**Kick-off: gravel bicycle**

Our dealers have customers who ride to work on tarmac and spend weekends on forest roads. They want one drop-bar bicycle for both. Road bicycles beat them up on washboard, and mountain bicycles are slow on the way there. We plan 10,000 a year.

What it must do:

- Carry a rider with luggage of 100 kg in all, including standing on one pedal and leaning on one brake lever.
- Weigh no more than 12 kg with pedals, since people carry it up stairs.
- Take 42 mm tyres on 622 mm rims, with at least 5 mm of room for mud all round.
- Let the rear wheel yield at least 8 mm on a hard bump, with no regular greasing.
- Climb at 7 km/h with the cranks at 50 turns a minute, and reach 38 km/h at 90.
- Stop from 25 km/h within 7 m on dry tarmac, and keep working in rain and mud.
- Give 100 mm of saddle height adjustment, so that a household can share it.
- Live outdoors with rain, grit and road salt, and pass ISO 4210.

What it must fit:

- Wheels with through axles, 12 x 100 mm in front and 12 x 142 mm at the rear.
- Rear derailleurs with the usual M10 x 1 bolt.
- Two bottle cages on M5 screws 64 mm apart, plus mudguards and a rack on M5 screws.

The factory cost should stay under 900 euros, complete. Dealers must be able to replace worn or bent parts from normal trade stock.

We are a metalworking shop. We can't swage or hydroform tube, and we have no furnace line for whole frames, so any such step has to be bought in. Please come back with a layout, the main sizes, and an honest list of what still needs testing.

---

**What the road does to it**

A 100 kg load is 981 N. I design for 1,100 N on the saddle or on one pedal, and for 500 N on one lever hood. Stopping from 25 km/h in 7 m is 3.4 m/s², or about 390 N at the tyres with 112 kg rolling. The hard bump adds one more case: the rear axle pushed up by its full stroke.

**A frame light enough to carry**

1. *Aluminium, not steel.* The down tube is 50 x 56 mm with a 1.5 mm wall, about 0.7 kg/m. A round steel tube of that mass, 35 x 0.8 mm, has only about 40% of its sideways stiffness. The tubes are 6061, which extrudes and welds.

2. *Straight tubes between cast lugs.* Tubes could be mitred and welded directly to each other. But the seat joint must also hold a post bore, a clamp pocket and guides for the suspension, which would all be welded-on extras. So the head tube, seat cluster and bracket shell are hollow A356 castings. Each bends from one tube's section into the next, and the tubes meet them at plain butt welds.

3. *The top tube is milled.* It is 28 mm high and narrows from 48 mm at the front to 33 mm at its waist. We can't swage, so it is an extrusion with one bore and thick flanks, tapered from outside.

**Rear travel without a pivot**

4. *The chain stays bend.* A pivoted rear end needs bearings in the mud and adds mass. Instead the stays flex, and a yoke on the seat stays squeezes an elastomer against the seat cluster, guided by two 12 mm pins. With 44 degrees between chain stays and seat stays, a 10 mm rise at the axle moves the yoke 10 x sin 44° = 7 mm. The pins run in PTFE-lined bushes, so there is nothing to grease.

5. *The stays are 16 x 26 mm box tubes.* Taken as a cantilever 375 mm long, a stay bent 10 mm sees 3 x 69,000 x 10 x 13 / 375² = 190 MPa at its root weld. A stay 35 mm high would see 258 MPa, over the 240 MPa yield of 6061-T6. The width is squeezed too: 16 mm leaves 6.5 mm to the tyre and 2.5 mm to the chainring. At 20 mm the tyre would have only 4.5 mm.

6. *The frame and fork need T6 treatment after welding.* As-welded 6061 would not bear that stress. This step must be bought in.

**Gears and brakes**

7. *One chainring.* Two rings would cover the speeds but need a second derailleur and shifter, which the cost aim rules out. A 40-tooth ring with an 11 to 42 cassette gives ratios of 0.95 and 3.64. An 11 to 34 cassette would climb at 7.8 km/h at 50 turns, which is too fast. Narrow and wide teeth keep the chain on.

8. *Disc brakes.* Rim brakes work where the mud is and wear the rim. The rotors are 180 mm in front and 160 mm at the rear. With 2,500 N on each pad and friction of 0.4, the front gives 2 x 0.4 x 2,500 x 82 / 353 = 465 N at the tyre.

9. *The fork blades are 42 x 21 mm extrusions* with 5 mm edges and 2.2 mm flanks, so the metal is where braking bends them. Forged ends plug 10 mm into them. The crown is forged, and the steerer is turned 7075, pressed in from below up to its flange.

**A saddle that shifts but never turns**

10. *A D-shaped post in a broached bore.* It can't rotate, so the clamp only has to stop it sliding. A 30 degree wedge does that with one M5 screw, and is steep enough to free itself when the screw is loosened.

11. *The post wall is 2.5 mm.* With the saddle right back and the post up, the load sits 155 mm behind the frame's mouth: 170 Nm. Taken as a round tube, which understates it, the post sees 170,000 / 1,099 = 155 MPa.

12. *The saddle tilts 5 degrees each way* in a curved bed, clamped by two M6 screws.

**What we make**

- Lugs, yoke, dropouts, post head, cradle and wedge: investment cast in A356. Frame seats are machined after welding, so they carry stock.
- Crown, fork ends, stem and cranks: forged, with draft and flat partings, then milled. The cranks are 7075.
- Tubes, stays, blades and post: extruded and sawn. One seat stay serves both sides.
- Hubs, sleeves, steerer, pins, headset cover and top cap: turned and anodised.
- Rotors, spider and chainring: stamped, the chainring's teeth then milled.
- Through axles and pedal spindles: cold headed, with rolled threads. Saddle rails and spokes: bent from wire.
- Rims: one extruded section, hooped and drilled for 24 spokes. Two spoke lengths cover both wheels.
- Pedal bodies and saddle shell: injection moulded in glass-filled nylon.
- Guards, pin caps and hatch plug: moulded or extruded EPDM. Elastomer and saddle pad: moulded foam.

**What we buy**

- Handlebar: a swaging machine for one piece would not pay under the cost aim.
- Levers, calipers, derailleur, cassette, chain, freehub, tyres, bearings and screws, all with standard mounts that dealers stock.

**Order of assembly**

1. Weld the frame and fork, treat to T6, machine the seats, paint. Press the steerer into the crown.
2. Fit elastomer, bushes, pins, hanger, guards and bracket bearings.
3. Fit headset, fork and stem. Preload with the cap screw, then tighten the pinch screws.
4. Clamp on the bar with its levers. Fit the calipers, then thread and bleed the hoses.
5. Build the wheels and fit them with their through axles.
6. Fit cranks, derailleur and chain. Tape the bar.
7. Fit post, saddle and pedals.

**Check against the brief**

| Target | Verdict |
|---|---|
| 100 kg load | To be tested. The post is at 155 MPa by hand sum. A pedal load about 140 mm off centre twists the frame with some 155 Nm, and the head lug needs proving under it. Bar, stem and their clamps have still to be worked out and tested under the 500 N on one hood |
| 12 kg | Missed. I aimed for 11.9 kg, but the estimate is about 12.5 kg. Thinner rims, lighter tyres and cassette and a bought crankset lighter than ours must take out well over 0.5 kg, as the estimate may be low; the rims' walls have to be worked out, and the rest costs money |
| 42 mm tyres, 5 mm room | Met: about 6.5 mm at the tightest places, the chain stays and the yoke |
| Rear yields 8 mm, no greasing | Missed by a little: the axle rises 10 mm in all, but I estimate that the rider's weight takes up 2.5 mm, which leaves 7.5 mm for the bump. A stiffer elastomer must cut the 2.5 mm to well under 2, as 10 - 2 is only just 8. It must also be taller, since denser foam shuts sooner; its rate and height have to be worked out with the new stays. To be tested. The bushes need no grease |
| 7 km/h at 50 turns, 38 km/h at 90 | Met: 6.3 and 43.5 km/h |
| Stop within 7 m | 465 N from the front brake against 390 N needed; to be tested, also in rain and mud |
| 100 mm of saddle height | Met: 115 mm with 105 mm of post left in the frame |
| Axles, derailleur, bottle cages, mudguards, rack | Met: 12 x 100, 12 x 142, M10 x 1, M5 at 64 mm, M5 eyelets. Mudguard and rack share one eyelet on each dropout and one on the yoke, and a mudguard takes up part of the room over a 42 mm tyre. The buyer must say whether 5 mm has to remain under it; if so, the yoke must sit further from the tyre |
| Weather, ISO 4210 | To be tested |
| Spare parts from trade stock | Missed in part: tyres, chain, cassette, brake pads and bearings are standard, but the cranks, chainring, hanger, elastomer, guide pins and seatpost come only from us. A bought 40-tooth crankset with its own bracket bearings must replace ours, and its ring must clear the right stay. The right dropout must take the trade's universal hanger, with an M12 x 1 rear axle to suit; both come at some cost. Question to the buyer: may the elastomer, pins and post, which have no trade equal, be spares from us? |
| 900 euros | Not costed. Material, labour, tools, bought parts and heat treatment must be added up for 10,000 a year before release. The single chainring, bought handlebar, shared left and right pieces and standard components serve it; the lighter parts, the bought crankset and the new hanger work against it |

Weak spots that remain:

- The chain stays' root welds have little margin. Taking the front triangle as rigid, I estimate up to 215 MPa at full stroke. They need a fatigue test before any bicycle is sold. The stays must become lower than 26 mm, as the stress falls with height; how low must be worked out from the weld's fatigue strength, and it costs sideways stiffness, which has to be tested under the pedal load. The lists above and the model that follows have neither this nor the table's changes yet, and the stays hold up its release.
- The whole frame relies on a heat treatment that we must buy in and haven't costed.
- The chainring clears the right stay by only 2.5 mm, so a larger ring won't fit without a new stay.
- The wedge should hold about 2.2 kN against the 1,060 N that acts along the post. That is an estimate, still to be tested.

design.py (build123d, millimetres) builds the pieces and their assembly, and ends with product, the parts list, where each made piece names the folder of its shop programs. Its other words: bodies: what moves as one, the first standing still; joins: how the copies of a body hold; joints: a tree, each at 0 in the pose drawn; holds_by: the pair that keeps a setting, or hand, or load; loops: pins that close a linkage; couples: gears, screws, belts and cables; rolls: how it runs on the floor; cables: drawn only; order: each copy with the way it comes from, and how far; show: about six seconds of the product at work; stands: false if it is held, hung or bolted down; comes_out: pulls right out; along: threaded on before the wire is fixed; seat: steadied by a rider; carries: the load of its use; yearly: how many are made in a year; spec: the ratings, loads, sizes and flows of such a product. Part 1 of 4:

FILE: design.py
import math
from functools import cache

from build123d import *

# x is the rider's left, y points to the rear. A side is +1 on the left and -1 on the right.

# Geometry
TYRE_R, WHEELBASE, REAR_CENTRE, BRACKET_DROP = 353, 1045, 419, 69
HEAD_ANGLE, SEAT_ANGLE, STAY_ANGLE, RAKE = 70, 74, 35, 45
FORK_L, HEAD_L, SEAT_L = 404, 113, 420
STAY_L = math.hypot(REAR_CENTRE, BRACKET_DROP)
FRONT_HALF, REAR_HALF, AXLE_D, AXLE_PITCH = 50, 71, 12, 1.5  # through axles 12 x 100 and 12 x 142
AXLE_HOLE, AXLE_THREAD_L, AXLE_SOCKET = 12.2, 17, (6, -1, 5)  # the socket: across flats, floor, mouth
TIGHT, HOUSING_FIT, SHAFT_FIT = 0.05, 0.015, 0.008  # interference of cups and crown race, and of ball bearings in N7 and on k5
LEAD_IN, DRAFT, STOCK = 0.5, 3, 1  # the chamfer at a bearing's seat, a forging's draft, and what is faced off a seat

SHELL_W, SHELL_D, CUP_D, CUP_L = 86.5, 48, 41, 11  # PF86 bracket shell
BORE_STOCK = 1.6  # cast bores are so much smaller
HEAD_BEARINGS, HEAD_BEARING_W, HEAD_CONE = (52, 41.8), 7, 1.5  # IS52 below and IS42 above: they drop in, and centre on 45 degree cones
SHELL_BORE, HEAD_SEATS, RACE_SEAT = CUP_D - TIGHT, (52.1, 42), 39.85  # the crown race has the 1 1/2 inch seat
# A tube's section is its width, height, lower and upper facet, and corner radius
DOWN_TUBE, SEAT_TUBE, SEAT_STAY, CHAIN_STAY = (50, 56, 12.5, 12.5, 5), (33, 33, 9, 6, 6), (14, 18, 3.5, 3.5, 2.8), (16, 26, 2.5, 2.5, 3)
TOP_H, TOP_KEEL, TOP_ROWS = 28, 13, ((46, 35, 5), (110, 33, 8), (424, 48, 4))  # z, width and upper facet at the top tube's rear, waist and front
TOP_TUBE = {z: (w, TOP_H, (w - TOP_KEEL) / 2, facet, 0.4) for z, w, facet in TOP_ROWS}
TOP_WALL, DOWN_WALL, SEAT_WALL, STAY_WALL, CHAIN_STAY_WALL, LUG_WALL, BRACKET_WALL = 1.8, 1.5, 2, 2, 1.8, 2.6, 3.4
TOP_LINE, DOWN_LINE = ((-39, 404), (42, 90)), ((-27, 19), (42, 35))  # a point of each axis, from the foot of the seat tube and of the head tube
TOP_ENDS, DOWN_ENDS, SEAT_ENDS = (min(TOP_TUBE), max(TOP_TUBE)), (45, 510), (115, 285)
DROPOUT_T, DROPOUT_X, STAY_ROOT, STAY_ENDS, STAY_SPLAY = 9, 75.5, 50, {1: 332, -1: 372}, 8
# A lug bends from one tube into the next: the corners (y, z, radius) of its inner and its outer line, and half way its width, inner and outer facet, and corner radius
HEAD_LUG = ([(28.5, 74.5, 14)], [(60, 106.5, 30), (26, 114, 30), (-9, 114, 12), (-9, 31, 14)], (50, 15, 8, 4))
CLUSTER_LUG = ([(-16.5, 391.5, 55)], [(-62, 416, 60), (16.5, 434, 10)], (34, 9.5, 5.5, 4))
BRACKET_LUG = ([(-16.5, 45.5, 19)], [(16.5, 85, 150), (32, -52.5, 28)], (66, 12, 11, 7))
STAY_BRIDGE = ([(19, 32, 15), (-19, 32, 15)], [(31, -6, 10), (-31, -6, 10)], (38, 6, 6, 4))  # between the chain stays, as (x, z, radius)
YOKE_BRIDGE = ([(26.5, -13, 23), (-26.5, -13, 23)], [(42, 7, 7), (-42, 7, 7)], (25, 7, 3.5, 3))
HEAD_BARREL, SHELL_BARREL = [(58, 0), (58, 6), (54, 40), (52, HEAD_L)], [(SHELL_D, -SHELL_W / 2), (52, -30), (52, 30), (SHELL_D, SHELL_W / 2)]
STAY_GUARD, DOWN_GUARD, STAY_GUARD_Z, STAY_PORT_Z = (CHAIN_STAY, 3, 220), (DOWN_TUBE, 13, 110), 110, {1: 270, -1: 352}  # tube, depth, length
HUB_BOSS, HUB_SLOT, HUB_FLARE, REAR_SLOT_ANGLE, AXLE_SEAT = (28, 3), 20.2, 10, 30, 19  # horseshoes lead the hubs' end caps to the axle holes
REAR_EYELET, FRONT_EYELET, CROWN_EYELET, EYELET_L = (16, 22), (0, 28), (0, 30, 380), 10  # M5, for mudguards and a rack
DROPOUT = [(-30, -16, 4), (6, -16, 10), (16, -6, 10), (16, 30, 10), (0, 47, 4), (-15, 37, 4), (-14, 16, 8), (-30, 8, 4)]
HANGER_T, HANGER_PLAY, EYE_T, EYE_TOP, HANGER_X, HANGER_EYE, HANGER_SCREW = 12, 0.2, 8, -14, -75, (8, -30), (1, 20)
HANGER_HEAD = [(12, -4, 12), (8, 27, 6), (-6, 27, 6), (-12, 6, 8), (-12, -8, 8)]
B_STOP = (-60, 8.5, 13)  # the standard hanger's step for the derailleur's B screw: its angle about the eye, and its radii
HANGER_THREADS = [((0, 0), AXLE_D, AXLE_PITCH), (HANGER_EYE, 10, 1), (HANGER_SCREW, 4, 0.7)]  # M10 x 1 is the standard derailleur thread
BOSS_PITCH, BOSS_HOLE = 64, 7  # bottle and bag screws M5 in rivet nuts
HOSE_D, CROWN_PORT, SLEEVE_HOLE, PORT_W, PORT_L, VENT, DRAIN, HATCH_Z = 5, (40, -4, 392), 7, 7, 18, 3, 4, -30
YOKE_L, YOKE_X, ELASTOMER_T, PIN_X, PIN_D, PIN_L, BUSH_L, EAR_L = 48, 38, 12, 31, 12, 42, 12, 58
ELASTOMER_FREE = ELASTOMER_T + 1
EARS = [(ELASTOMER_T, 42, 6, 35, 12), (35, 42.5, 7, 19, 17), (EAR_L, 42, 8.5, 15, 13.5)]  # z, then half width and half height at the flank and at the ridge
PIN_CAP = [(0, 10.5, 8.5, 12.5), (9, 8, 7, 11), (18, -2, 4.5, 7)]  # z, the flank's distance from the pin, half height there and at the seat tube
BUSH_D, CAP_BORE, PIN_SEAT, PIN_THREAD, PIN_SCREW_Z, WEDGE_SEAT = 14, 16.5, 14, 26, 38, SEAT_L - 30
POST_W, POST_WALL, POST_PLAY, POST_FOOT, POST_TOP = 27.2, 2.5, 0.05, 290, 582
WEDGE_W, WEDGE_H, WEDGE_SCREW_Y, WEDGE_SLOPE, POCKET_H, POCKET_FRONT = 20, 16, -23, 30, 24, -38  # so steep a wedge frees itself when its screw is loosened
CROWN_FOOT, CROWN_TOP, BLADE_X, BLADE_Y, SOCKET_D = 340, 402.5, 40.5, -8, 40
CROWN = [(CROWN_FOOT, 105, -30, 14, 10), (364, 104, -31, 19, 12), (384, 89, -30, 25, 16), (CROWN_TOP, 60, -29, 30, 27)]  # z, width, front, rear, radius
ARCH_W, ARCH_TOP, BLADE = 58, 365, ((34, 15, 5), (42, 21, 9))  # depth, thickness and outer radius at the axle and from the fork end up: a drawn blade has one section
END_L, BLADE_WALLS, SPIGOT_L, SPIGOT_PLAY, LEG_POCKET, BLADE_PORT_Z = 104, (5, 2.2), 10, 0.15, (14, 32, 22), 56  # the fork ends plug into the blades
TIP_T, TIP_H, GUARD_T = 14, 42, 2
MOUNT_Y, MOUNT_T, MOUNT_HOLES, MOUNT_OFFSET, FRONT_SHIFT = 16, 36, (45, 79), 12, 11  # flat-mount calipers, screwed on directly by their holes at 34
M5_LOOSE, WASHER_T, WASHER_SEAT = 6.5, 1, 14  # lets a caliper be centred on its rotor, and the wedge move to the post

# Steering
STEERER_D, STEERER_BORE, NUT_SEAT, STEERER_FOOT, STEERER_L = 28.6, 24, 25, 366, 214
STEERER_SEAT, STEERER_FLANGE = SOCKET_D + 0.09, (43, 2)  # pressed into the crown from below, up to its flange
COVER_H, SPACER_H, SPACER_D, SPACER_WALL, STEM_H, STEM_L = 17, 12, 35, 3, 40, 60
CLAMP_D, CLAMP_W, CLAMP_H, CLAMP_GAP, FACE_T = 31.8, 42, 52, 2, 7
FACE_SCREWS = [(x, z) for x in (-14, 14) for z in (-20.5, 20.5)]
FACE_WINDOW, FACE_SEAT, FACE_SCREW_DEPTH, STEM_HOLLOW = (26, -7.5, 7.5, 4.5), CLAMP_GAP / 2 + FACE_T - 0.5, 22, (24, 36)
PINCH_Y, PINCH_Z, PINCH_SEAT, SLIT = 21.5, (-10, 10), -9, 2
BAR_D, BAR_WALL, BAR_TAPER, TAPE_FROM, FLARE = 23.8, 2, (52, 112), 82, 17  # the standard 23.8 mm lever seats, swaged down from the 31.8 mm clamp
BAR_TOPS, BAR_BENDS, BAR_TAIL = 154, [(52, 87, 0), (38, 62, 108), (60, 55, 0), (115, 50, 0)], 30  # radius, angle and twist of bends that run into each other
HOOD_SEAM = [(-60, 0, 0), (-58.8, 0, 0), (-80.8, 68, 0), (-82, 68, 0)]
LEVER_AT, LEVER_PIVOT, PADDLE_PIVOT, TAPE_D, WRAPS, UNDER_HOOD = (211, -80, -11), (0, -76, 30), (0, -73, 2), 32, 22, (10, 11, 12)

# Saddle
RAIL_D, RAIL_X, CRADLE, PAD_T, SHELL_T, RIM_Z = 7, 22, (56, 34, 8), 7, 3, 14  # rails 7 mm at 44
RAIL = [(5.5, -138, 30, 0), (5.5, -138, 6, 13), (RAIL_X, -50, 0, 30), (RAIL_X, 32, 0, 16), (32, 56, 8, 16), (32, 56, 38, 0)]
CRADLE_SCREWS, GROOVE_PLAY, RAIL_SOCKET, SOCKET_L = (-13, 13), 0.1, 8, 10  # the rails' ends are potted in epoxy, which takes up the scatter of their bends
ROCKER_R, ROCKER_T, ROCKER_W, TILT, CLAMP_WASHER = 60, 15, 48, 5, (40, 12, 3)  # the cradle tilts in a curved bed
ROCKER_Z = ROCKER_R - 1 - CRADLE[2]
SADDLE = [(-184, 11, 14, 0), (-174, 17, 23, 0), (-155, 20.5, 27, 0), (-120, 23, 29, 0.5), (-80, 28, 30, 2), (-45, 37, 31, 3.5),
          (-15, 53, 32, 4.5), (15, 67, 34, 5), (40, 71, 36, 6), (62, 66, 37, 7), (78, 55, 34, 10), (88, 38, 25, 12)]  # y, half width, height, channel

# Wheels
SPOKES, SPOKE_D, SPOKE_LEG, SPOKE_HEAD, SPOKE_HOLE = 24, 2, 4.5, (3.8, 1.2), 2.6
SPOKE_L, LONG_SPOKE_L = 284, 288  # the long ones go from the front hub's small right flange
RIM_BED, NIPPLE_BALL, NIPPLE_HOLE, ACCESS_HOLE, VALVE_D, VALVE_ANGLE = 294, 3.1, 5, 9.5, 6, 157.5
RIM = [(292, 3.5), (297, 9), (307, 13.7), (317, 13.7), (317, 11.5), (315.5, 11.5), (315, 12.3), (311, 12.3), (311, 7), (308, 4.5)]  # half section, ETRTO 622 x 23
RIM_HOLLOW = [(RIM_BED, 3.3), (298, 8.1), (307.3, 12.3), (309.7, 12.3), (309.7, 7.6), (306.7, 5)]
KNOBS, TYRE_SECTORS, RIM_TAPE_T = 140, 28, 0.2
FLANGE_T, CAP_L, ROTOR_T, ROTOR_PCD, ROTOR_BORE, BEARING_W = 3, 10, 1.8, 44, 33.2, 7  # six-bolt rotors
M5_CLEAR, VENT_D, ROTOR_SCREW_DEPTH = 5.3, 4, 10
FRONT_ROTOR, REAR_ROTOR = (180, FRONT_HALF - 10.5), (160, REAR_HALF - 18.75)  # diameter, and the six-bolt standard's seat
FRONT_FLANGES, REAR_FLANGES = ((19.5, 29), (-31.5, 21)), ((35.5, 29), (-18.5, 29))  # middle, radius of the spoke holes
FREEHUB_FACE, FREEHUB_END, FREEHUB_THREAD = -22, -61, 30

# Drive
PITCH, RING_TEETH, PULLEY_TEETH = 12.7, 40, 12  # chain 1/2 x 11/128 inch
COGS, COG_X, COG_STEP, GEAR = (42, 36, 32, 28, 25, 22, 19, 17, 15, 13, 11), -27.5, 3.75, 1
CHAIN_X = COG_X - GEAR * COG_STEP
CRANK_L, CRANK_X, CRANK_T, HUB_T, HEX_AF, HEX_L, CRANK_PARTING = 170, 53, 24, 24, 21, 15, 15
SPINDLE_D, BRACKET_X, SPIDER_T, RING_T, RING_BCD, SPIDER_PCD = 25, 43, 4, 3.5, 110, 39
NARROW_T, TOOTH_RELIEF, TOOTH_TIP, TOOTH_APEX, TIP_ANGLE = 1.9, 10, (4.5, 5.9), 5.2, 30  # narrow teeth fill the inner links, wide ones the outer
RING_HOLE, SPIDER_AF, EXTRACTOR_D, CRANK_BOLT, PEDAL_EYE_Z = 10.1, HEX_AF + 0.5, 30, (12, 25), 9.5  # self-extracting bolts M12 x 1 under caps M30 x 1
SPINDLE_AF, SPINDLE_HALF, RUN_OUT = HEX_AF + 0.06, CRANK_X + HEX_L, 2  # the bolts draw the cranks on until they seat on the spindle's ends
HEX_ENDS = {1: CRANK_X - RUN_OUT, -1: CRANK_X - SPIDER_T - RUN_OUT}
WAVE_T, PEDAL_RELIEF, CRANK_ANGLE = 1.5, (14.5, 1.5), -94
RING_X = SPIDER_T - CRANK_X + RING_T / 2
PEDAL_THREAD, PEDAL_PITCH, PEDAL_T, PEDAL_FLATS, PEDAL_FIT = 14.29, 1.27, 17, 15, 0.08  # 9/16 inch x 20, left-handed on the left
PEDAL = [(16, 10, 6), (45, 27, 10), (47, 82, 10), (26, 106, 10)]  # half outline
PEDAL_WINDOWS = [[(9.5, 15, 1.5), (15, 15, 2), (40, 30, 5), (42, 80, 4), (38, 86.5, 1), (9.5, 67.5, 1)], [(9.5, 71.5, 1), (35.5, 89, 1), (23.5, 101, 4), (9.5, 101, 2)]]
PEDAL_STUDS = [(29, 20.4), (42.8, 37), (43.6, 57), (44.3, 77), (20, 103.5)]
GUIDE_PULLEY, TENSION_PULLEY, CAGE_PIVOT, CAGE_GAPS, CAGE_T = (-21, -114), (-90, -168), (-28, -109), {1: 4.7, -1: 8}, 2  # the outer plate is dished away from the chain
LINK_L, LINK_ANGLE, LINK_X, LINK_W, LINK_SLANT = 58, 21, (-7, 7), 16, 45  # the slant lifts the guide pulley toward the small cogs
LINK = [(2, 0, 5, 14), (9, 0.8, 6, 15), (18, 2, 6.5, 21), (31, 2.6, 6.5, 25), (44, 1.6, 6, 21), (50, 0.7, 6, 15), (56, 0, 5, 14)]  # along, bow, thickness, width

# Turned pieces: the outside and the bore, as (diameter, z)
HUB_SEAT, SLEEVE_SEAT = 28 - HOUSING_FIT, 15 + SHAFT_FIT  # bearings 6902 and 6802
SPINDLE_SEAT = SPINDLE_D - 0.03  # it slides through both bearings by hand, and the wave washer preloads them against its collar
STEERER = ([(STEERER_FLANGE[0], 0), STEERER_FLANGE, (STEERER_SEAT, STEERER_FLANGE[1]), (STEERER_SEAT, 35), (RACE_SEAT, 36.5), (RACE_SEAT, 46), (STEERER_D, 107), (STEERER_D, STEERER_L)],
           [(31, 0), (31, 44), (STEERER_BORE, 82), (STEERER_BORE, STEERER_L - 36), (NUT_SEAT, STEERER_L - 36), (NUT_SEAT, STEERER_L)])
GUIDE_PIN = ([(11, -PIN_SEAT), (PIN_D - 0.05, LEAD_IN - PIN_SEAT), (PIN_D - 0.05, PIN_L), (16, PIN_L), (16, PIN_L + 3)], [(5.3, -PIN_SEAT), (5.3, PIN_SCREW_Z), (9, PIN_SCREW_Z), (9, PIN_L + 3)])
COVER = ([(34, 0), (34, 0.8), (50, 0.8), (50, 3), (40, 11), (SPACER_D, COVER_H)], [(28.7, 0), (28.7, COVER_H)])
TOP_CAP = ([(28.3, -2), (28.3, 0), (SPACER_D, 0), (SPACER_D, 2), (28, 4.5)], [(6.6, -2), (6.6, 1.1), (13.4, 4.5)])
FRONT_HUB = ([(34, -40), (34, -33), (44, -33), (50, -32), (50, -30), (33, -30), (25, -24), (25, 10), (34, 18), (66, 18), (66, 20.2), (60, 21), (36, 21), (36, 31), (53, 31), (53, FRONT_ROTOR[1]), (33, FRONT_ROTOR[1]), (33, 41.5)],
             [(29, -40), (HUB_SEAT, LEAD_IN - 40), (HUB_SEAT, -33), (24, -33), (20, -29), (20, 29), (24, 33), (HUB_SEAT, 33), (HUB_SEAT, 41.5 - LEAD_IN), (29, 41.5)])
REAR_HUB = ([(42, FREEHUB_FACE), (42, -20), (60, -20), (66, -19.2), (66, -17), (42, -17), (35, -9), (35, 28), (40, 34), (66, 34), (66, 36), (60, 37), (38, 37), (38, 44), (53, 44), (53, REAR_ROTOR[1]), (33, REAR_ROTOR[1]), (33, 61)],
            [(FREEHUB_THREAD, FREEHUB_FACE), (FREEHUB_THREAD, -8), (29, -8), (29, 44), (24, 49), (24, 54), (HUB_SEAT, 54), (HUB_SEAT, 61 - LEAD_IN), (29, 61)])
FRONT_SLEEVE, REAR_SLEEVE = [([(14, -half), (SLEEVE_SEAT, LEAD_IN - half), (SLEEVE_SEAT, right), (17, right), (17, left), (SLEEVE_SEAT, left), (SLEEVE_SEAT, half - LEAD_IN), (14, half)], [(AXLE_HOLE, -half), (AXLE_HOLE, half)])
                             for half, right, left in ((46, -33, 33), (67, -51, 54))]
END_CAP = ([(17.5, 0), (17.5, 1), (20, 2.5), (20, CAP_L)], [(15.1, 0), (15.1, 6.5), (AXLE_HOLE, 6.5), (AXLE_HOLE, CAP_L)])
CAP_GROOVE = (16.6, 3, 4.3)  # diameter, from, to: an O-ring keeps the cap on its sleeve while the wheel is out
FRONT_AXLE = ([(10, -127), (AXLE_D, -126), (AXLE_D, 0), (18, 0), (18, 4), (16, 5)], [])
REAR_AXLE = ([(10, -167), (AXLE_D, -166), (AXLE_D, 0), (18, 0), (18, 4), (16, 5)], [])
SPINDLE = ([(20, -SPINDLE_HALF), (24.6, 2 - SPINDLE_HALF), (24.6, -HEX_ENDS[-1]), (28.5, -HEX_ENDS[-1]), (28.5, -BRACKET_X), (SPINDLE_SEAT, -BRACKET_X), (SPINDLE_SEAT, 45), (24.6, 46), (24.6, SPINDLE_HALF - 2), (20, SPINDLE_HALF)],
           [(CRANK_BOLT[0], -SPINDLE_HALF), (CRANK_BOLT[0], -40), (11, -40), (11, 40), (CRANK_BOLT[0], 40), (CRANK_BOLT[0], SPINDLE_HALF)])
CRANK_SPACER = ([(28.5, 0), (28.5, CRANK_X - BRACKET_X - WAVE_T)], [(25.1, 0), (25.1, CRANK_X - BRACKET_X - WAVE_T)])
PEDAL_SPINDLE = ([(12.5, -12.5), (PEDAL_THREAD, -11.5), (PEDAL_THREAD, 0), (18, 0), (18, 9), (11.97, 9), (11.97, 24), (8, 76), (8, 82), (6, 82), (6, 96.4), (4.8, 97)], [])

# Places
ACROSS = Rot(0, 90, 0)  # turns a piece's z to the rider's left
BRACKET = Pos(0, 0, TYRE_R - BRACKET_DROP)
REAR, FRONT = Pos(0, REAR_CENTRE, TYRE_R), Pos(0, REAR_CENTRE - WHEELBASE, TYRE_R)
SEAT = BRACKET * Rot(SEAT_ANGLE - 90, 0, 0)
STAYS = BRACKET * Rot(-math.degrees(math.atan2(REAR_CENTRE, BRACKET_DROP)), 0, 0)
DAMPER = Pos(0, 131, 590) * Rot(90 - STAY_ANGLE, 0, 0)
FORK = FRONT * Rot(HEAD_ANGLE - 90, 0, 0) * Pos(0, RAKE, 0)
BLADES = FRONT * Rot(HEAD_ANGLE - 90 - math.degrees(math.atan2(RAKE + BLADE_Y, CROWN_FOOT)), 0, 0)
HEAD = FORK * Pos(0, 0, FORK_L)
STEM = HEAD * Pos(0, 0, HEAD_L + COVER_H + SPACER_H + STEM_H / 2)
BAR = Pos((STEM * Pos(0, -STEM_L, 0)).position)
RAILS = Pos(0, 192, 882)
CRANKS = BRACKET * ACROSS * Rot(0, 0, CRANK_ANGLE)
FRONT_BRAKE = BLADES * Rot(-3, 0, 0) * Location(Plane((FRONT_ROTOR[1] + ROTOR_T / 2, 0, FRONT_SHIFT), (0, 0, 1), (-1, 0, 0)))
REAR_BRAKE = STAYS * Location(Plane((REAR_ROTOR[1] + ROTOR_T / 2, 0, STAY_L), (0, 0, -1), (-1, 0, 0)))
LINKAGE = Pos(-88, 26, -56) * Rot(25, LINK_SLANT, 0)  # the derailleur's parallelogram, from the rear axle
FLIP, SIDES = Rot(180, 0, 0), (1, -1)
UP, DOWN = (Align.CENTER, Align.CENTER, Align.MIN), (Align.CENTER, Align.CENTER, Align.MAX)


def within(frame, place):
    return frame.inverse() * place


def polar(r, degrees):
    return r * math.cos(math.radians(degrees)), r * math.sin(math.radians(degrees))

def filleted(corners, close=True):
    """Straights and arcs through corners, each a point followed by its radius."""
    points, arcs, edges = [Vector(c[:-1]) for c in corners], [], []
    for k, (p, (*_, r)) in enumerate(zip(points, corners)):
        a, b = (points[k - 1] - p).normalized(), (points[(k + 1) % len(points)] - p).normalized()
        half = math.radians(a.get_angle(b)) / 2
        arcs.append([p + a * r / math.tan(half), p + (a + b).normalized() * r * (1 / math.sin(half) - 1), p + b * r / math.tan(half)] if r else [p])
    for k, arc in enumerate(arcs):
        edges += [Edge.make_line(arcs[k - 1][-1], arc[0])] if k or close else []
        edges += [Edge.make_three_point_arc(*arc)] if len(arc) > 1 else []
    return Wire(edges)


def face(corners):
    return Face(filleted(corners))


def mirrored(half):
    return half + [(-x, *rest) for x, *rest in half[::-1]]


def facets(w, h, low=0, high=0, r=0, wall=0):
    """The eight-sided section of the frame's tubes; with a wall, its hollow."""
    a, b, r = w / 2 - wall, h / 2 - wall, max((r or min(w / 5, 5)) - wall, 0.4)
    low, high = [(cut or min(w, h) / 4) - 0.6 * wall for cut in (low, high)]
    return mirrored([(a - low, -b, r), (a, low - b, r), (a, b - high, r), (a - high, b, r)])

def oblong(w, front, rear, front_r, rear_r=None, wall=0):
    return mirrored([(w / 2 - wall, front + wall, max(front_r - wall, 0.5)), (w / 2 - wall, rear - wall, max((rear_r or front_r) - wall, 0.5))])


def parted(corners):
    """A symmetric outline whose sides fall away from a forging's parting at y = 0."""
    half = [(x - abs(y) * math.tan(math.radians(DRAFT)), y, r) for x, y, r in corners if x > 0]
    return mirrored([*half[:len(half) // 2], (max(corners)[0], 0, 0), *half[len(half) // 2:]])


def lofted(*rows, ruled=True):
    """A solid through rows of (place or height, corners)."""
    return Solid.make_loft([filleted(corners).moved(at if isinstance(at, Location) else Pos(0, 0, at)) for at, corners in rows], ruled)


def prism(corners, low, high):
    return Solid.extrude(face(corners).moved(Pos(0, 0, low)), (0, 0, high - low))


def drafted(corners, low, high, draft, mid=0):
    """A prism that narrows both ways from its parting at mid."""
    with BuildPart() as body:
        for end in (low, high):
            extrude(face(corners).moved(Pos(0, 0, mid)), abs(end - mid), dir=(0, 0, end - mid), taper=draft)
    return body.part


def drafted_ends(body, low, high):
    """A forging that parts at y = 0, from z = low to z = high."""
    return body & drafted(oblong(200, low, high, 1), -35, 35, DRAFT).moved(Rot(90, 0, 0))


def turned(outside, inside=()):
    with BuildPart() as body:
        with BuildSketch(Plane.XZ):
            Polygon(*[(d / 2, z) for d, z in (*(inside or [(0, outside[0][1]), (0, outside[-1][1])])[::-1], *outside)], align=None)
        revolve(axis=Axis.Z)
    return body.part


def ring(d, bore, low, high):
    return turned([(d, low), (d, high)], [(bore, low), (bore, high)])


def hex_corners(af):
    return [(*polar(af / math.sqrt(3), 60 * k), 0) for k in range(6)]


def hexagon(af, low, high):
    return prism(hex_corners(af), low, high)


def piped(path, d, wall=0):
    with BuildPart() as rod:
        with BuildSketch(Plane(path @ 0, z_dir=path % 0)):
            Circle(d / 2)
            if wall:
                Circle(d / 2 - wall, mode=Mode.SUBTRACT)
        sweep(path=path)
    return rod.part


def bent(corners, d):
    return piped(filleted(corners, close=False), d)


def sided(corners, side):
    return [(side * x, *rest) for x, *rest in corners]


def hole(at, along, d, depth):
    return Solid.make_cylinder(d / 2, depth, Plane(at, z_dir=along))


def slot(w, length):
    return oblong(w, -length / 2, length / 2, w / 2 - 0.1)


def aim(start, end):
    """The frame of a tube between two seats, z along it."""
    way = (end.position - start.position).normalized()
    return Location(Plane(start.position, Vector(1, 0, 0) - way * way.X, way))


def span(start, end):
    return (end.position - start.position).length


def mitred(body, start, end):
    """A tube cut back to the faces of its two seats."""
    for seat, keep in ((start, Keep.TOP), (end, Keep.BOTTOM)):
        body = body.split(Plane(within(aim(start, end), seat)), keep)
    return body


def tube_section(size, wall):
    return face(facets(*size)) - face(facets(*size, wall=wall))


def straight_tube(size, wall, low, high):
    with BuildPart() as tube:
        with BuildSketch(Plane.XY.offset(low)):
            add(tube_section(size, wall))
        extrude(amount=high - low)
    return tube.part


def lug(mouths, inner, outer, belly, wall=0, steps=28):
    """A smooth bend in the plane x = 0 between two mouths, each a place (z into the lug, y outward) and a section. With a wall: its core, which stands out of both mouths."""
    ends = [[(*(place * Pos(0, side * size[1] / 2, 0)).position, 0) for place, size in mouths] for side in (-1, 1)]
    lines = [filleted([start, *[(0, *corner) for corner in corners], end], close=False) for (start, end), corners in zip(ends, (inner, outer))]
    rows = []
    for f in (k / steps for k in range(steps + 1)):
        w, _, *rest = mouths[f > 0.5][1]
        w, *rest = [a + (b - a) * math.sin(math.pi * f) ** 2 for a, b in zip((w, *rest), belly)]
        across = (lines[1] @ f - lines[0] @ f).normalized()
        a, b = [line @ f - across * side * wall * (1 / across.cross(line % f).length - 1) for line, side in zip(lines, (-1, 1))]
        rows.append((Location(Plane((a + b) / 2, (1, 0, 0), Vector(1, 0, 0).cross(across))), facets(w, (b - a).length, *rest, wall=wall)))
    prints = [[(Pos(Plane(place).z_dir * -z) * row, corners) for z in (5, 10, 15)] for (place, _), (row, corners) in zip(mouths, (rows[0], rows[-1]))]
    with BuildPart() as bend:
        add(lofted(*prints[0][::-1], *rows, *prints[1], ruled=False))
        for place, (w, h, *_) in mouths * (not wall):
            add(prism(oblong(w + 6, -h / 2 - 3, h / 2 + 3, 1), -16, 0).moved(place), mode=Mode.SUBTRACT)
    return bend.part


def bridge(seats, size, shape, wall=0):
    """A lug between a left and a right stay, whose seats have z pointing into it."""
    w, h, *rest = size
    mouths = [(Rot(0, 0, 90) * seat * Rot(0, 0, 90 if Plane(seat).x_dir.X * seat.position.X < 0 else -90), (h, w, *rest)) for seat in seats]
    return lug(mouths, *shape, wall).moved(Rot(0, 0, -90))


# ---- Frame

def stay_x(side, z):
    return side * (DROPOUT_X - (STAY_ENDS[-1] - z) * math.tan(math.radians(STAY_SPLAY)))


def on_stay(side, z):
    """A place on a chain stay's axis; -y is up."""
    return STAYS * Pos(stay_x(side, z), 0, z) * Rot(0, side * STAY_SPLAY, 0)


TOP, DOWN_AT = [aim(SEAT * Pos(0, *rear), HEAD * Pos(0, *front)) for rear, front in (TOP_LINE, DOWN_LINE)]
STAY_SEATS = {s: (DAMPER * Pos(s * DROPOUT_X, 0, -316), DAMPER * Pos(s * YOKE_X, 0, -YOKE_L)) for s in SIDES}
CHAIN_STAYS = {s: on_stay(s, STAY_ROOT) for s in SIDES}
STAY_TAILS = {s: STAYS * Pos(stay_x(s, STAY_ENDS[s]), 0, STAY_ENDS[s]) for s in SIDES}
TOP_BOSSES = [Pos(0, TOP_H / 2, z) * Rot(-90, 0, 0) for z in (412, 412 - BOSS_PITCH)]
DOWN_BOSSES = [Pos(0, DOWN_TUBE[1] / 2, z) * Rot(-90, 0, 0) for z in (190, 190 + BOSS_PITCH, 498)]
SEAT_BOSSES = [Pos(0, -SEAT_TUBE[1] / 2, z) * Rot(90, 0, 0) for z in (132, 132 + BOSS_PITCH)]
DOWN_PORTS = [Pos(DOWN_TUBE[0] / 2, 0, z) * ACROSS * Rot(0, 0, -90) for z in (478, 448)]
STAY_PORTS = {s: within(CHAIN_STAYS[s], on_stay(s, STAY_PORT_Z[s])) * Pos(0, -CHAIN_STAY[1] / 2, 0) * Rot(90, 0, 0) for s in SIDES}  # hose and cable run inside the stays
STAY_VENT = Pos(-SEAT_STAY[0] / 2, 0, 20) * Rot(0, -90, 0)  # for welding
PINS = [Pos(x, 0, 0) for x in (PIN_X, -PIN_X)]
YOKE_EYELET = Pos(0, -YOKE_BRIDGE[2][0] / 2, -4.8) * Rot(90, 0, 0)
HEAD_ENDS = (Location(), Pos(0, 0, HEAD_L) * FLIP)  # z points into the tube
HANGER = [*HANGER_HEAD, *[(*tuple(Vector(HANGER_EYE) + Vector(polar(r, a)))[:2], f) for r, a, f in ((14, -125, 8), (B_STOP[2], B_STOP[0], 1), (B_STOP[1], B_STOP[0], 0.5), (10.3, -25, 7))]]
HANGER_RECESS = [*HANGER_HEAD, (-6, -30, 6), (19, -30, 6)]


def post_section(wall=0):
    return oblong(POST_W, -POST_W / 2, POST_W / 2, 13, 7, wall)


def head_tube_casting():
    mouths = [(within(HEAD, TOP) * Pos(0, 0, TOP_ENDS[1]), TOP_TUBE[TOP_ENDS[1]]), (within(HEAD, DOWN_AT) * Pos(0, 0, DOWN_ENDS[1]) * Rot(0, 0, 180), DOWN_TUBE)]
    with BuildPart() as body:
        add(lug(mouths, *HEAD_LUG))
        split(bisect_by=Plane.XY.offset(HEAD_L), keep=Keep.BOTTOM)
        add(turned(HEAD_BARREL))
    with BuildPart() as core:
        add(lug(mouths, *HEAD_LUG, LUG_WALL))
        add([turned([(62, -20), (62, 9), (50, 15)]), turned([(49, HEAD_L - 14), (53, HEAD_L - 7), (68, HEAD_L - 3.5), (68, HEAD_L + 20)])], mode=Mode.SUBTRACT)  # leaves a ring for each bearing
        add(turned([(47, -14), (47, 12), (45, 40), (44, HEAD_L - 20), (37, HEAD_L - 12), (37, HEAD_L + 14)]))
    return body.part, [core.part]


def head_seat(end):
    """The bore and the 45 degree cone for a headset bearing, as (diameter, depth)."""
    d, depth = HEAD_SEATS[end], HEAD_BEARING_W - HEAD_CONE - (HEAD_SEATS[end] - HEAD_BEARINGS[end]) / 2
    return [(d, 0), (d, depth), (d - 6, depth + 3)]


def make_head_tube():
    body, cores = head_tube_casting()
    with BuildPart() as tube:
        add(body)
        add(cores, mode=Mode.SUBTRACT)
        add([turned(head_seat(end)).moved(place) for end, place in enumerate(HEAD_ENDS)], mode=Mode.SUBTRACT)
    return tube.part


def top_hollow():
    return facets(*min(TOP_TUBE.values())[:4], 4, wall=TOP_WALL)


def make_top_tube():  # drawn with one bore, then tapered and waisted from the outside
    with BuildPart() as tube:
        add(lofted(*[(z, facets(*size)) for z, size in TOP_TUBE.items()]))
        add(prism(top_hollow(), *TOP_ENDS), mode=Mode.SUBTRACT)
        with Locations(*TOP_BOSSES):
            Cylinder(BOSS_HOLE / 2, 10, mode=Mode.SUBTRACT)
    return tube.part


def port_slot():
    return prism(slot(PORT_W, PORT_L), -6, 2)


def make_grommet():
    with BuildPart() as grommet:
        add([prism(slot(PORT_W + 3, PORT_L + 3), 0, 1), prism(slot(PORT_W + 0.5, PORT_L + 0.5), -2.5, 0)])
        add(prism(slot(HOSE_D + 0.2, PORT_L - 2), -3, 2), mode=Mode.SUBTRACT)
    return grommet.part


def make_down_tube():
    with BuildPart() as tube:
        add(straight_tube(DOWN_TUBE, DOWN_WALL, *DOWN_ENDS))
        with Locations(*DOWN_BOSSES):
            Cylinder(BOSS_HOLE / 2, 10, mode=Mode.SUBTRACT)
        with Locations(*DOWN_PORTS):
            add(port_slot(), mode=Mode.SUBTRACT)
    return tube.part


def wedge_prism(low, high, width):
    """The room between the post and the pocket's sloping front."""
    front = lambda z: POCKET_FRONT + (SEAT_L - z) * math.tan(math.radians(WEDGE_SLOPE))
    return side_plate([(front(low), low, 1), (-10, low, 0), (-10, high, 0), (front(high), high, 0)], -width / 2, width / 2)


def ear_section(flank_x, flank, ridge_x, ridge):
    return mirrored([(ridge_x, -ridge, 5), (flank_x, -flank, 4), (flank_x, flank, 4), (ridge_x, ridge, 5)])


def between_ears():
    """The room in front of the seat tube's flanks."""
    return prism(oblong(SEAT_TUBE[0] - 1, -50, SEAT_TUBE[2] - SEAT_TUBE[1] / 2, 0.5), SEAT_ENDS[1] - 50, WEDGE_SEAT + 1)


def seat_cluster_casting():
    mouths = [(within(SEAT, TOP) * Pos(0, 0, TOP_ENDS[0]) * Rot(0, 180, 0), TOP_TUBE[TOP_ENDS[0]]), (Pos(0, 0, SEAT_ENDS[1]), SEAT_TUBE)]
    with BuildPart() as body:
        add(lofted(*[(z, ear_section(*row)) for z, *row in EARS], ruled=False).moved(within(SEAT, DAMPER)))  # guides the pins
        add(between_ears(), mode=Mode.SUBTRACT)
        add(lug(mouths, *CLUSTER_LUG))
        split(bisect_by=Plane.XY.offset(SEAT_L), keep=Keep.BOTTOM)
        add(hole((0, WEDGE_SCREW_Y, WEDGE_SEAT), (0, 0, -1), 11.5, 50), mode=Mode.SUBTRACT)  # the wedge's screw is reached from under the top tube
    bore = prism(post_section(0.6), SEAT_ENDS[1] - 14, SEAT_L + 14) + wedge_prism(SEAT_L - POCKET_H, SEAT_L + 14, WEDGE_W + 1)
    socket = prism(facets(*min(TOP_TUBE.values()), wall=LUG_WALL), 6, TOP_ENDS[0] + 14).moved(within(SEAT, TOP))
    return body.part, [bore, socket]


def make_seat_cluster():
    body, cores = seat_cluster_casting()
    with BuildPart() as cluster:
        add(body)
        add(cores, mode=Mode.SUBTRACT)
        add(prism(post_section(-POST_PLAY), 0, SEAT_L + 1), mode=Mode.SUBTRACT)
        with Locations(*[within(SEAT, DAMPER) * pin * Pos(0, 0, EAR_L) for pin in PINS]):
            CounterBoreHole(BUSH_D / 2, CAP_BORE / 2, EAR_L - PIN_L, EAR_L - ELASTOMER_T)
        add(hole((0, WEDGE_SCREW_Y, WEDGE_SEAT - 1), (0, 0, 1), M5_LOOSE, 12), mode=Mode.SUBTRACT)
    return cluster.part


def bracket_shell_casting():
    mouths = [(Pos(0, 0, SEAT_ENDS[0]) * Rot(0, 180, 0), SEAT_TUBE), (within(SEAT, DOWN_AT) * Pos(0, 0, DOWN_ENDS[0]) * FLIP, DOWN_TUBE)]
    seats = [within(STAYS, CHAIN_STAYS[s]) * FLIP for s in SIDES]
    bends = lambda wall=0, stay_wall=0: [lug(mouths, *BRACKET_LUG, wall), bridge(seats, CHAIN_STAY, STAY_BRIDGE, stay_wall).moved(within(SEAT, STAYS))]
    with BuildPart() as body:
        add([*bends(), turned(SHELL_BARREL).moved(ACROSS)])
        add(lofted((HATCH_Z, oblong(36, -18, 18, 6)), (-14, oblong(42, -19, 19, 8))))  # round the hatch
    with BuildPart() as core:
        add([*bends(BRACKET_WALL, LUG_WALL), hole((-56, 0, 0), (1, 0, 0), SHELL_BORE - BORE_STOCK, 112), prism(post_section(-0.7), HATCH_Z - 14, 0)])
    return body.part, [core.part]


def make_bracket_shell():
    body, cores = bracket_shell_casting()
    with BuildPart() as shell:
        add(body)
        add(cores, mode=Mode.SUBTRACT)
        add(turned([(SHELL_BORE + 2 * c, s * (SHELL_W / 2 - LEAD_IN + c)) for s, c in ((-1, LEAD_IN), (-1, 0), (1, 0), (1, LEAD_IN))]).moved(ACROSS), mode=Mode.SUBTRACT)
    return shell.part


def make_seat_tube():
    with BuildPart() as tube:
        add(straight_tube(SEAT_TUBE, SEAT_WALL, *SEAT_ENDS))
        with Locations(*SEAT_BOSSES):
            Cylinder(BOSS_HOLE / 2, 10, mode=Mode.SUBTRACT)
    return tube.part


def make_hatch_plug():  # hose and cable are led through the frame from here
    with BuildPart() as plug:
        add([prism(oblong(35, -17.5, 17.5, 6), -1.5, 0), prism(post_section(-0.9), 0, 4)])
        Hole(DRAIN / 2)
    return plug.part


def make_chain_stay(side):
    with BuildPart() as stay:
        add(mitred(straight_tube(CHAIN_STAY, CHAIN_STAY_WALL, -10, STAY_L).solid(), CHAIN_STAYS[side], STAY_TAILS[side]))
        with Locations(STAY_PORTS[side]):
            add(port_slot(), mode=Mode.SUBTRACT)
    return stay.part


def make_seat_stay():
    with BuildPart() as stay:
        add(mitred(straight_tube(SEAT_STAY, STAY_WALL, -10, span(*STAY_SEATS[1]) + 10).solid(), *STAY_SEATS[1]))
        with Locations(STAY_VENT):
            Cylinder(VENT / 2, 8, mode=Mode.SUBTRACT)
    return stay.part


def side_plate(corners, x0, x1):
    """An outline in (y, z), from x0 to x1."""
    return prism(corners, min(x0, x1), max(x0, x1)).moved(Location(Plane.YZ))


def mount_holes(brake):
    """The caliper's two screws: z points from the mounting face to the screw's head."""
    return [brake * Pos(x, MOUNT_Y, -MOUNT_OFFSET) * Rot(90, 0, 0) for x in MOUNT_HOLES]


def hub_face(side, half):
    """Where a hub's end cap bears: z points to the wheel, which comes in from -y."""
    return Location(Plane((side * half, 0, 0), (0, -side, 0), (-side, 0, 0)))


def hub_slot(width=HUB_SLOT):
    """A V with a round floor, open toward -y."""
    apex = width / 2 / math.sin(math.radians(HUB_FLARE))
    mouth = (apex + HUB_BOSS[0]) * math.tan(math.radians(HUB_FLARE))
    return [(mouth, -HUB_BOSS[0], 0), (0, apex, width / 2), (-mouth, -HUB_BOSS[0], 0)]


REAR_FACES = {s: Rot(REAR_SLOT_ANGLE, 0, 0) * hub_face(s, REAR_HALF) for s in SIDES}
REAR_MOUNTS = [within(REAR, place) for place in mount_holes(REAR_BRAKE)]


def hanger_recess(depth):
    return Solid.extrude(Face(filleted(HANGER_RECESS).offset_2d(HANGER_PLAY)).moved(Location(Plane.YZ.offset(depth))), (-HANGER_T, 0, 0))


def dropout_casting(side):
    stays, damper = within(REAR, STAYS), within(REAR, DAMPER)
    with BuildPart() as body:
        add(side_plate(DROPOUT, side * REAR_HALF, side * (REAR_HALF + DROPOUT_T)))
        add(lofted((within(REAR, STAY_TAILS[side]), facets(*CHAIN_STAY)), (stays * Pos(side * DROPOUT_X, 0, STAY_L - 16), facets(8, 21))))
        add(lofted((within(REAR, STAY_SEATS[side][0]), facets(*SEAT_STAY)), (damper * Pos(side * DROPOUT_X, 0, -354), facets(8, 19))))
        add(hole((side * REAR_HALF, 0, 0), (-side, 0, 0), *HUB_BOSS))
        add(side_plate(oblong(12, -6, 6, 2), side * REAR_HALF, side * (REAR_HALF + DROPOUT_T)).moved(Pos(0, *REAR_EYELET)))
        if side > 0:
            add(hole((REAR_HALF + DROPOUT_T, 0, 0), (1, 0, 0), AXLE_SEAT, STOCK))
            with Locations(*REAR_MOUNTS):
                add(prism(oblong(13, -11, 7, 1, 5), -STOCK, MOUNT_T + STOCK))
        else:
            add(hanger_recess(HANGER_X - STOCK), mode=Mode.SUBTRACT)
    return body.part


def make_dropout(side):
    with BuildPart() as dropout:
        add(dropout_casting(side))
        add(prism(hub_slot(), 0, HUB_BOSS[1]).moved(REAR_FACES[side]), mode=Mode.SUBTRACT)
        add([hole((-100, *at), (1, 0, 0), d, 200) for at, d in (((0, 0), AXLE_HOLE), (REAR_EYELET, 5))], mode=Mode.SUBTRACT)
        if side > 0:
            add(hole((REAR_HALF + DROPOUT_T, 0, 0), (1, 0, 0), AXLE_SEAT + 1, STOCK), mode=Mode.SUBTRACT)
            with Locations(*REAR_MOUNTS):
                add([hole((0, 0, z), (0, 0, 1), d, depth) for z, d, depth in ((-STOCK, 30, STOCK), (0, M5_LOOSE, MOUNT_T), (MOUNT_T, 30, STOCK))], mode=Mode.SUBTRACT)
        else:
            add(hanger_recess(HANGER_X), mode=Mode.SUBTRACT)
            with Locations(Pos(-REAR_HALF, *HANGER_SCREW) * ACROSS):
                CounterSinkHole(2.25, 4.5, 6, 90)
    return dropout.part


def make_hanger():
    with BuildPart() as hanger:
        add(prism(HANGER, 0, HANGER_T))
        with Locations((0, EYE_TOP, 0)):
            Box(60, 40, HANGER_T - EYE_T, align=(Align.CENTER, Align.MAX, Align.MIN), mode=Mode.SUBTRACT)
        for at, d, _ in HANGER_THREADS:
            add(hole(at, (0, 0, 1), d, HANGER_T), mode=Mode.SUBTRACT)
    return hanger.part


def yoke_casting():
    with BuildPart() as body:
        add(bridge([within(DAMPER, STAY_SEATS[s][1]) for s in SIDES], SEAT_STAY, YOKE_BRIDGE))
        split(bisect_by=Plane.XY, keep=Keep.BOTTOM)
        add(turned([(9, 0), (9, 4)]).moved(YOKE_EYELET * Pos(0, 0, -3)))
    return body.part


def make_yoke():
    with BuildPart() as yoke:
        add(yoke_casting())
        with Locations(*PINS):
            CounterBoreHole(2.5, PIN_D / 2, PIN_SEAT, PIN_THREAD)  # the pin's seat takes its bending, and an M5 screw holds it there
        with Locations(YOKE_EYELET * Pos(0, 0, 1)):
            Hole(2.5, EYELET_L)
    return yoke.part


def make_guide_pin():
    return turned(*GUIDE_PIN)

def make_elastomer():
    # Microcellular polyurethane of 0.5 g/cm3, 270 N/mm: the axle rises 2.5 mm under the rider, and at 10 mm the cells are shut and end the stroke
    with BuildPart() as block:
        _, flank_x, flank, ridge_x, ridge = EARS[0]
        rows = ((0, 2), (ELASTOMER_FREE / 2, 0.6), (ELASTOMER_FREE, 2))  # barrelled, with room to bulge, and fitted with 1 mm of preload
        add(lofted(*[(z, ear_section(flank_x - inset, flank - inset / 2, ridge_x - inset / 2, ridge - inset)) for z, inset in rows], ruled=False))
        with Locations(*PINS):
            Hole(PIN_D / 2)
    return block.part


def make_pin_cap():
    inside = CLUSTER_LUG[2][0] / 2 + 0.3 - PIN_X
    with BuildPart() as cap:
        add(lofted(*[(z, [(inside, -high, 1.5), (x, -low, 3), (x, low, 3), (inside, high, 1.5)]) for z, x, low, high in PIN_CAP], ruled=False))
        Cylinder(CAP_BORE / 2 + 0.25, 4, align=DOWN)
        with Locations((0, 0, -4)):
            Cylinder(4.5, 11, align=UP, mode=Mode.SUBTRACT)
    return cap.part

def guard_section(size, depth):
    """A rubber channel that lies on the -y side of a tube."""
    with BuildSketch() as section:
        add(face(facets(*size, wall=-GUARD_T)))
        add(face(facets(*size)), mode=Mode.SUBTRACT)
        split(bisect_by=Plane.XZ.offset(size[1] / 2 - depth))
    return section.sketch


def make_guard(size, depth, length):
    with BuildPart() as guard:
        extrude(guard_section(size, depth), length, dir=(0, 0, 1))
    return guard.part


# ---- Seat

def wedge_casting():
    body = wedge_prism(SEAT_L - 3 - WEDGE_H, SEAT_L - 3, WEDGE_W) - prism(post_section(0.04), 0, SEAT_L)
    return body.moved(Pos(0, -WEDGE_SCREW_Y, WEDGE_H + 3 - SEAT_L))


def make_wedge():
    with BuildPart() as wedge:
        add(wedge_casting())
        Hole(2.5)  # M5
    return wedge.part


def make_seat_collar():
    with BuildPart() as collar:
        add(lofted(*[(z, mirrored([(nose, front, 6), (16.5 - inset, -10, 25), (16.5 - inset, 16.5 - inset, 9)])) for z, front, nose, inset in ((0, POCKET_FRONT - 1.5, 12.5, 0), (2, POCKET_FRONT, 12, 0), (9, -21, 9, 1))]))
        add(prism(post_section(0.3), 0, 9), mode=Mode.SUBTRACT)  # its lip is squeezed on the post
    return collar.part


def make_seatpost():
    with BuildPart() as post:
        with BuildSketch():
            add(face(post_section()))
            add(face(post_section(POST_WALL)), mode=Mode.SUBTRACT)
        extrude(amount=POST_TOP - POST_FOOT)
    return post.part


def clamp_plate():
    """The grooved plate above the rails; the cradle under them has the same section."""
    w, length, t = CRADLE
    with BuildPart() as plate:
        with BuildSketch(Plane.XZ):
            add(face(oblong(w, 1, 1 + t, 0.8, 4)))
            with Locations((RAIL_X, -GROOVE_PLAY), (-RAIL_X, -GROOVE_PLAY)):
                Circle(RAIL_D / 2 + GROOVE_PLAY, mode=Mode.SUBTRACT)  # the rail bears on the groove's floor
        extrude(amount=length / 2, both=True)
    return plate.part


def make_rail_plate():
    with BuildPart() as plate:
        add(clamp_plate())
        with Locations(*[(x, 0) for x in CRADLE_SCREWS]):
            Hole(3)  # M6
    return plate.part


POST_HEAD = within(RAILS, SEAT) * Pos(0, 0, POST_TOP)


def rocker(r):
    """A cylinder about the axis on which the saddle tilts."""
    return hole((-40, 0, ROCKER_Z), (1, 0, 0), 2 * r, 80)


def cradle_casting():
    return clamp_plate().moved(Rot(0, 180, 0)) & rocker(ROCKER_R)


def make_cradle():
    with BuildPart() as cradle:
        add(cradle_casting())
        with Locations(*[(x, 0) for x in CRADLE_SCREWS]):
            Hole(3.3)
    return cradle.part


WASHER_FOOT = ROCKER_Z - ROCKER_R - ROCKER_T - CLAMP_WASHER[2]
TILT_SLOT = slot(6.6, 2 * ((ROCKER_R + ROCKER_T) * math.tan(math.radians(TILT)) + 3))


def washer_section():
    with BuildSketch() as section:
        with Locations((0, WASHER_FOOT)):
            Rectangle(CLAMP_WASHER[1], ROCKER_T, align=UP[1:])
        with Locations((0, ROCKER_Z)):
            Circle(ROCKER_R + ROCKER_T, mode=Mode.SUBTRACT)
    return section.sketch


def make_clamp_washer():
    """z lies across the bicycle, y points up."""
    with BuildPart() as washer:
        extrude(washer_section(), CLAMP_WASHER[0] / 2, both=True)
        add([hole((0, WASHER_FOOT, z), (0, 1, 0), 6.6, ROCKER_T) for z in CRADLE_SCREWS], mode=Mode.SUBTRACT)
    return washer.part


def post_head_casting():
    with BuildPart() as head:
        add(prism(oblong(ROCKER_W, -22, 16, 4), -10 - ROCKER_T, -7) & rocker(ROCKER_R + ROCKER_T))
        add(lofted((POST_HEAD, post_section()), (Pos(0, 0, -7), oblong(30, -38, -13.5, 10, 3))))
        add(prism(post_section(POST_WALL + 0.25), -40, 0).moved(POST_HEAD))
        add(rocker(ROCKER_R), mode=Mode.SUBTRACT)
    return head.part


def make_post_head():
    with BuildPart() as head:
        add(post_head_casting())
        with Locations(*[(x, 0) for x in CRADLE_SCREWS]):
            add(prism(TILT_SLOT, -10 - ROCKER_T, 0), mode=Mode.SUBTRACT)
    return head.part


def make_rail(side):
    return bent(sided(RAIL, side), RAIL_D)


@cache
def saddle_dome(depth):
    """The saddle's skin, or the face that lies a depth under it."""
    sections, (nose, tail) = [], (SADDLE[0][0], SADDLE[-1][0])
    for y, half, high, channel in SADDLE:
        along = (2 * y - nose - tail) / (tail - nose)
        w, h, y = max(half - 0.6 * depth, 3), high - depth * (0.75 if abs(along) == 1 else 1), y - 0.7 * depth * along
        arc = [(w, -2), (0.93 * w, 0.42 * h), (0.72 * w, 0.8 * h), (0.42 * w, 0.97 * h), (0.2 * w, h - 0.25 * channel)]
        points = [Vector(x, y - 0.25 * z * along**3, z) for x, z in (*arc, (0, h - channel), *[(-x, z) for x, z in arc[::-1]])]
        sections.append(Wire([Edge.make_spline(points, parameters=[0, 1, 2, 3, 3.7, 4.3, 4.9, 5.6, 6.6, 7.6, 8.6]), Edge.make_line(points[-1], points[0])]))
    return Solid.make_loft(sections)


def make_saddle_pad():
    with BuildPart() as pad:
        add(saddle_dome(0))
        split(bisect_by=Plane.XY)
        add(saddle_dome(PAD_T), mode=Mode.SUBTRACT)
    return pad.part


SOCKETS = [Pos(s * x, y, z - RIM_Z - SOCKET_L) for x, y, z, _ in (RAIL[0], RAIL[-1]) for s in SIDES]


def make_saddle_shell():
    with BuildPart() as shell:
        add(saddle_dome(PAD_T))
        split(bisect_by=Plane.XY)
        add(saddle_dome(PAD_T + SHELL_T + 0.5), mode=Mode.SUBTRACT)
    with BuildPart() as sockets:
        with Locations(*SOCKETS):
            Cone(6, 6.6, 25, align=UP)
        add(saddle_dome(PAD_T + 1.5), mode=Mode.INTERSECT)
        add(shell.part)
        with Locations(*SOCKETS):
            Cone(RAIL_SOCKET / 2 + 0.15, RAIL_SOCKET / 2, SOCKET_L, align=UP, mode=Mode.SUBTRACT)
    return sockets.part


# ---- Fork

BLADE_L = math.hypot(RAKE + BLADE_Y, CROWN_FOOT)
BLADE_LEAN = math.degrees(math.atan2(FRONT_HALF - BLADE_X + BLADE[1][1] / 2, BLADE_L))
FLATS = {s: BLADES * Location(Plane((s * FRONT_HALF, 0, 0), (0, s, 0), (s, 0, 0))) * Rot(-BLADE_LEAN, 0, 0) for s in SIDES}  # a blade's flat inner face: y up it, z outward
SHOULDERS = {s: Pos(s * BLADE_X, BLADE_Y, CROWN_FOOT) for s in SIDES}
FRONT_FACES = {s: within(FLATS[s], BLADES * hub_face(s, FRONT_HALF)) for s in SIDES}
FRONT_MOUNTS = [within(FLATS[1], place) for place in mount_holes(FRONT_BRAKE)]
BLADE_FEET = {s: FLATS[s] * Pos(0, END_L, 0) * Rot(-90, 0, 180) for s in SIDES}  # z up the blade, y outward
BLADE_TOPS = {s: FORK * SHOULDERS[s] * Pos(-s * BLADE[1][1] / 2, 0, 0) for s in SIDES}
BLADE_PORT = Pos(0, 0, BLADE_PORT_Z) * Rot(90, 0, 180)  # the hose leaves the left blade here, and the right one is vented for welding


def blade_size(y):
    return [a + (b - a) * y / END_L for a, b in zip(*BLADE)]


def blade_section(y, grow=0):
    d, t, r = blade_size(y)
    return mirrored([(d / 2 + grow, 0, 0), (d / 2 + grow - (t + grow) * math.tan(math.radians(DRAFT)), t + grow, r + grow)])


def blade_body(length, grow=0):
    with BuildPart() as body:
        with BuildSketch(Plane.XZ):
            add(face(blade_section(0, grow)))
            split(bisect_by=Plane.YZ, keep=Keep.BOTTOM)
        revolve(axis=Axis.Z, revolution_arc=180)
        add(lofted(*[(Pos(0, y, 0) * Rot(90, 0, 0), blade_section(y, grow)) for y in (0, length)]))
    return body.part


def blade_hollow(play=0):
    (d, t, r), (edge, flank) = BLADE[1], BLADE_WALLS
    return mirrored([(d / 2 - edge - play, flank + play, 3 - play), (d / 2 - edge - 1 - play, t - flank - play, r - 3 - play)])


def blade_profile():
    return face(blade_section(END_L)) - face(blade_hollow())


def leg_pocket(play=0):
    return oblong(LEG_POCKET[0], -LEG_POCKET[1] / 2, LEG_POCKET[1] / 2, 6.5, wall=play)


def fork_end_forging(side):
    with BuildPart() as body:
        add(blade_body(END_L + SPIGOT_L + 3))
        split(bisect_by=Plane((0, END_L + SPIGOT_L + 2.5, 0), z_dir=(0, *polar(1, DRAFT))), keep=Keep.BOTTOM)
        add(turned([(HUB_BOSS[0], -HUB_BOSS[1] - 1), (HUB_BOSS[0] + 2, 0)]))
        if side > 0:
            extrude(face([(-20, 46, 4), (21.5, 46, 4), (24.5, 99, 4), (-22, 99, 4)]), 19, taper=DRAFT)  # carries the caliper
    return body.part
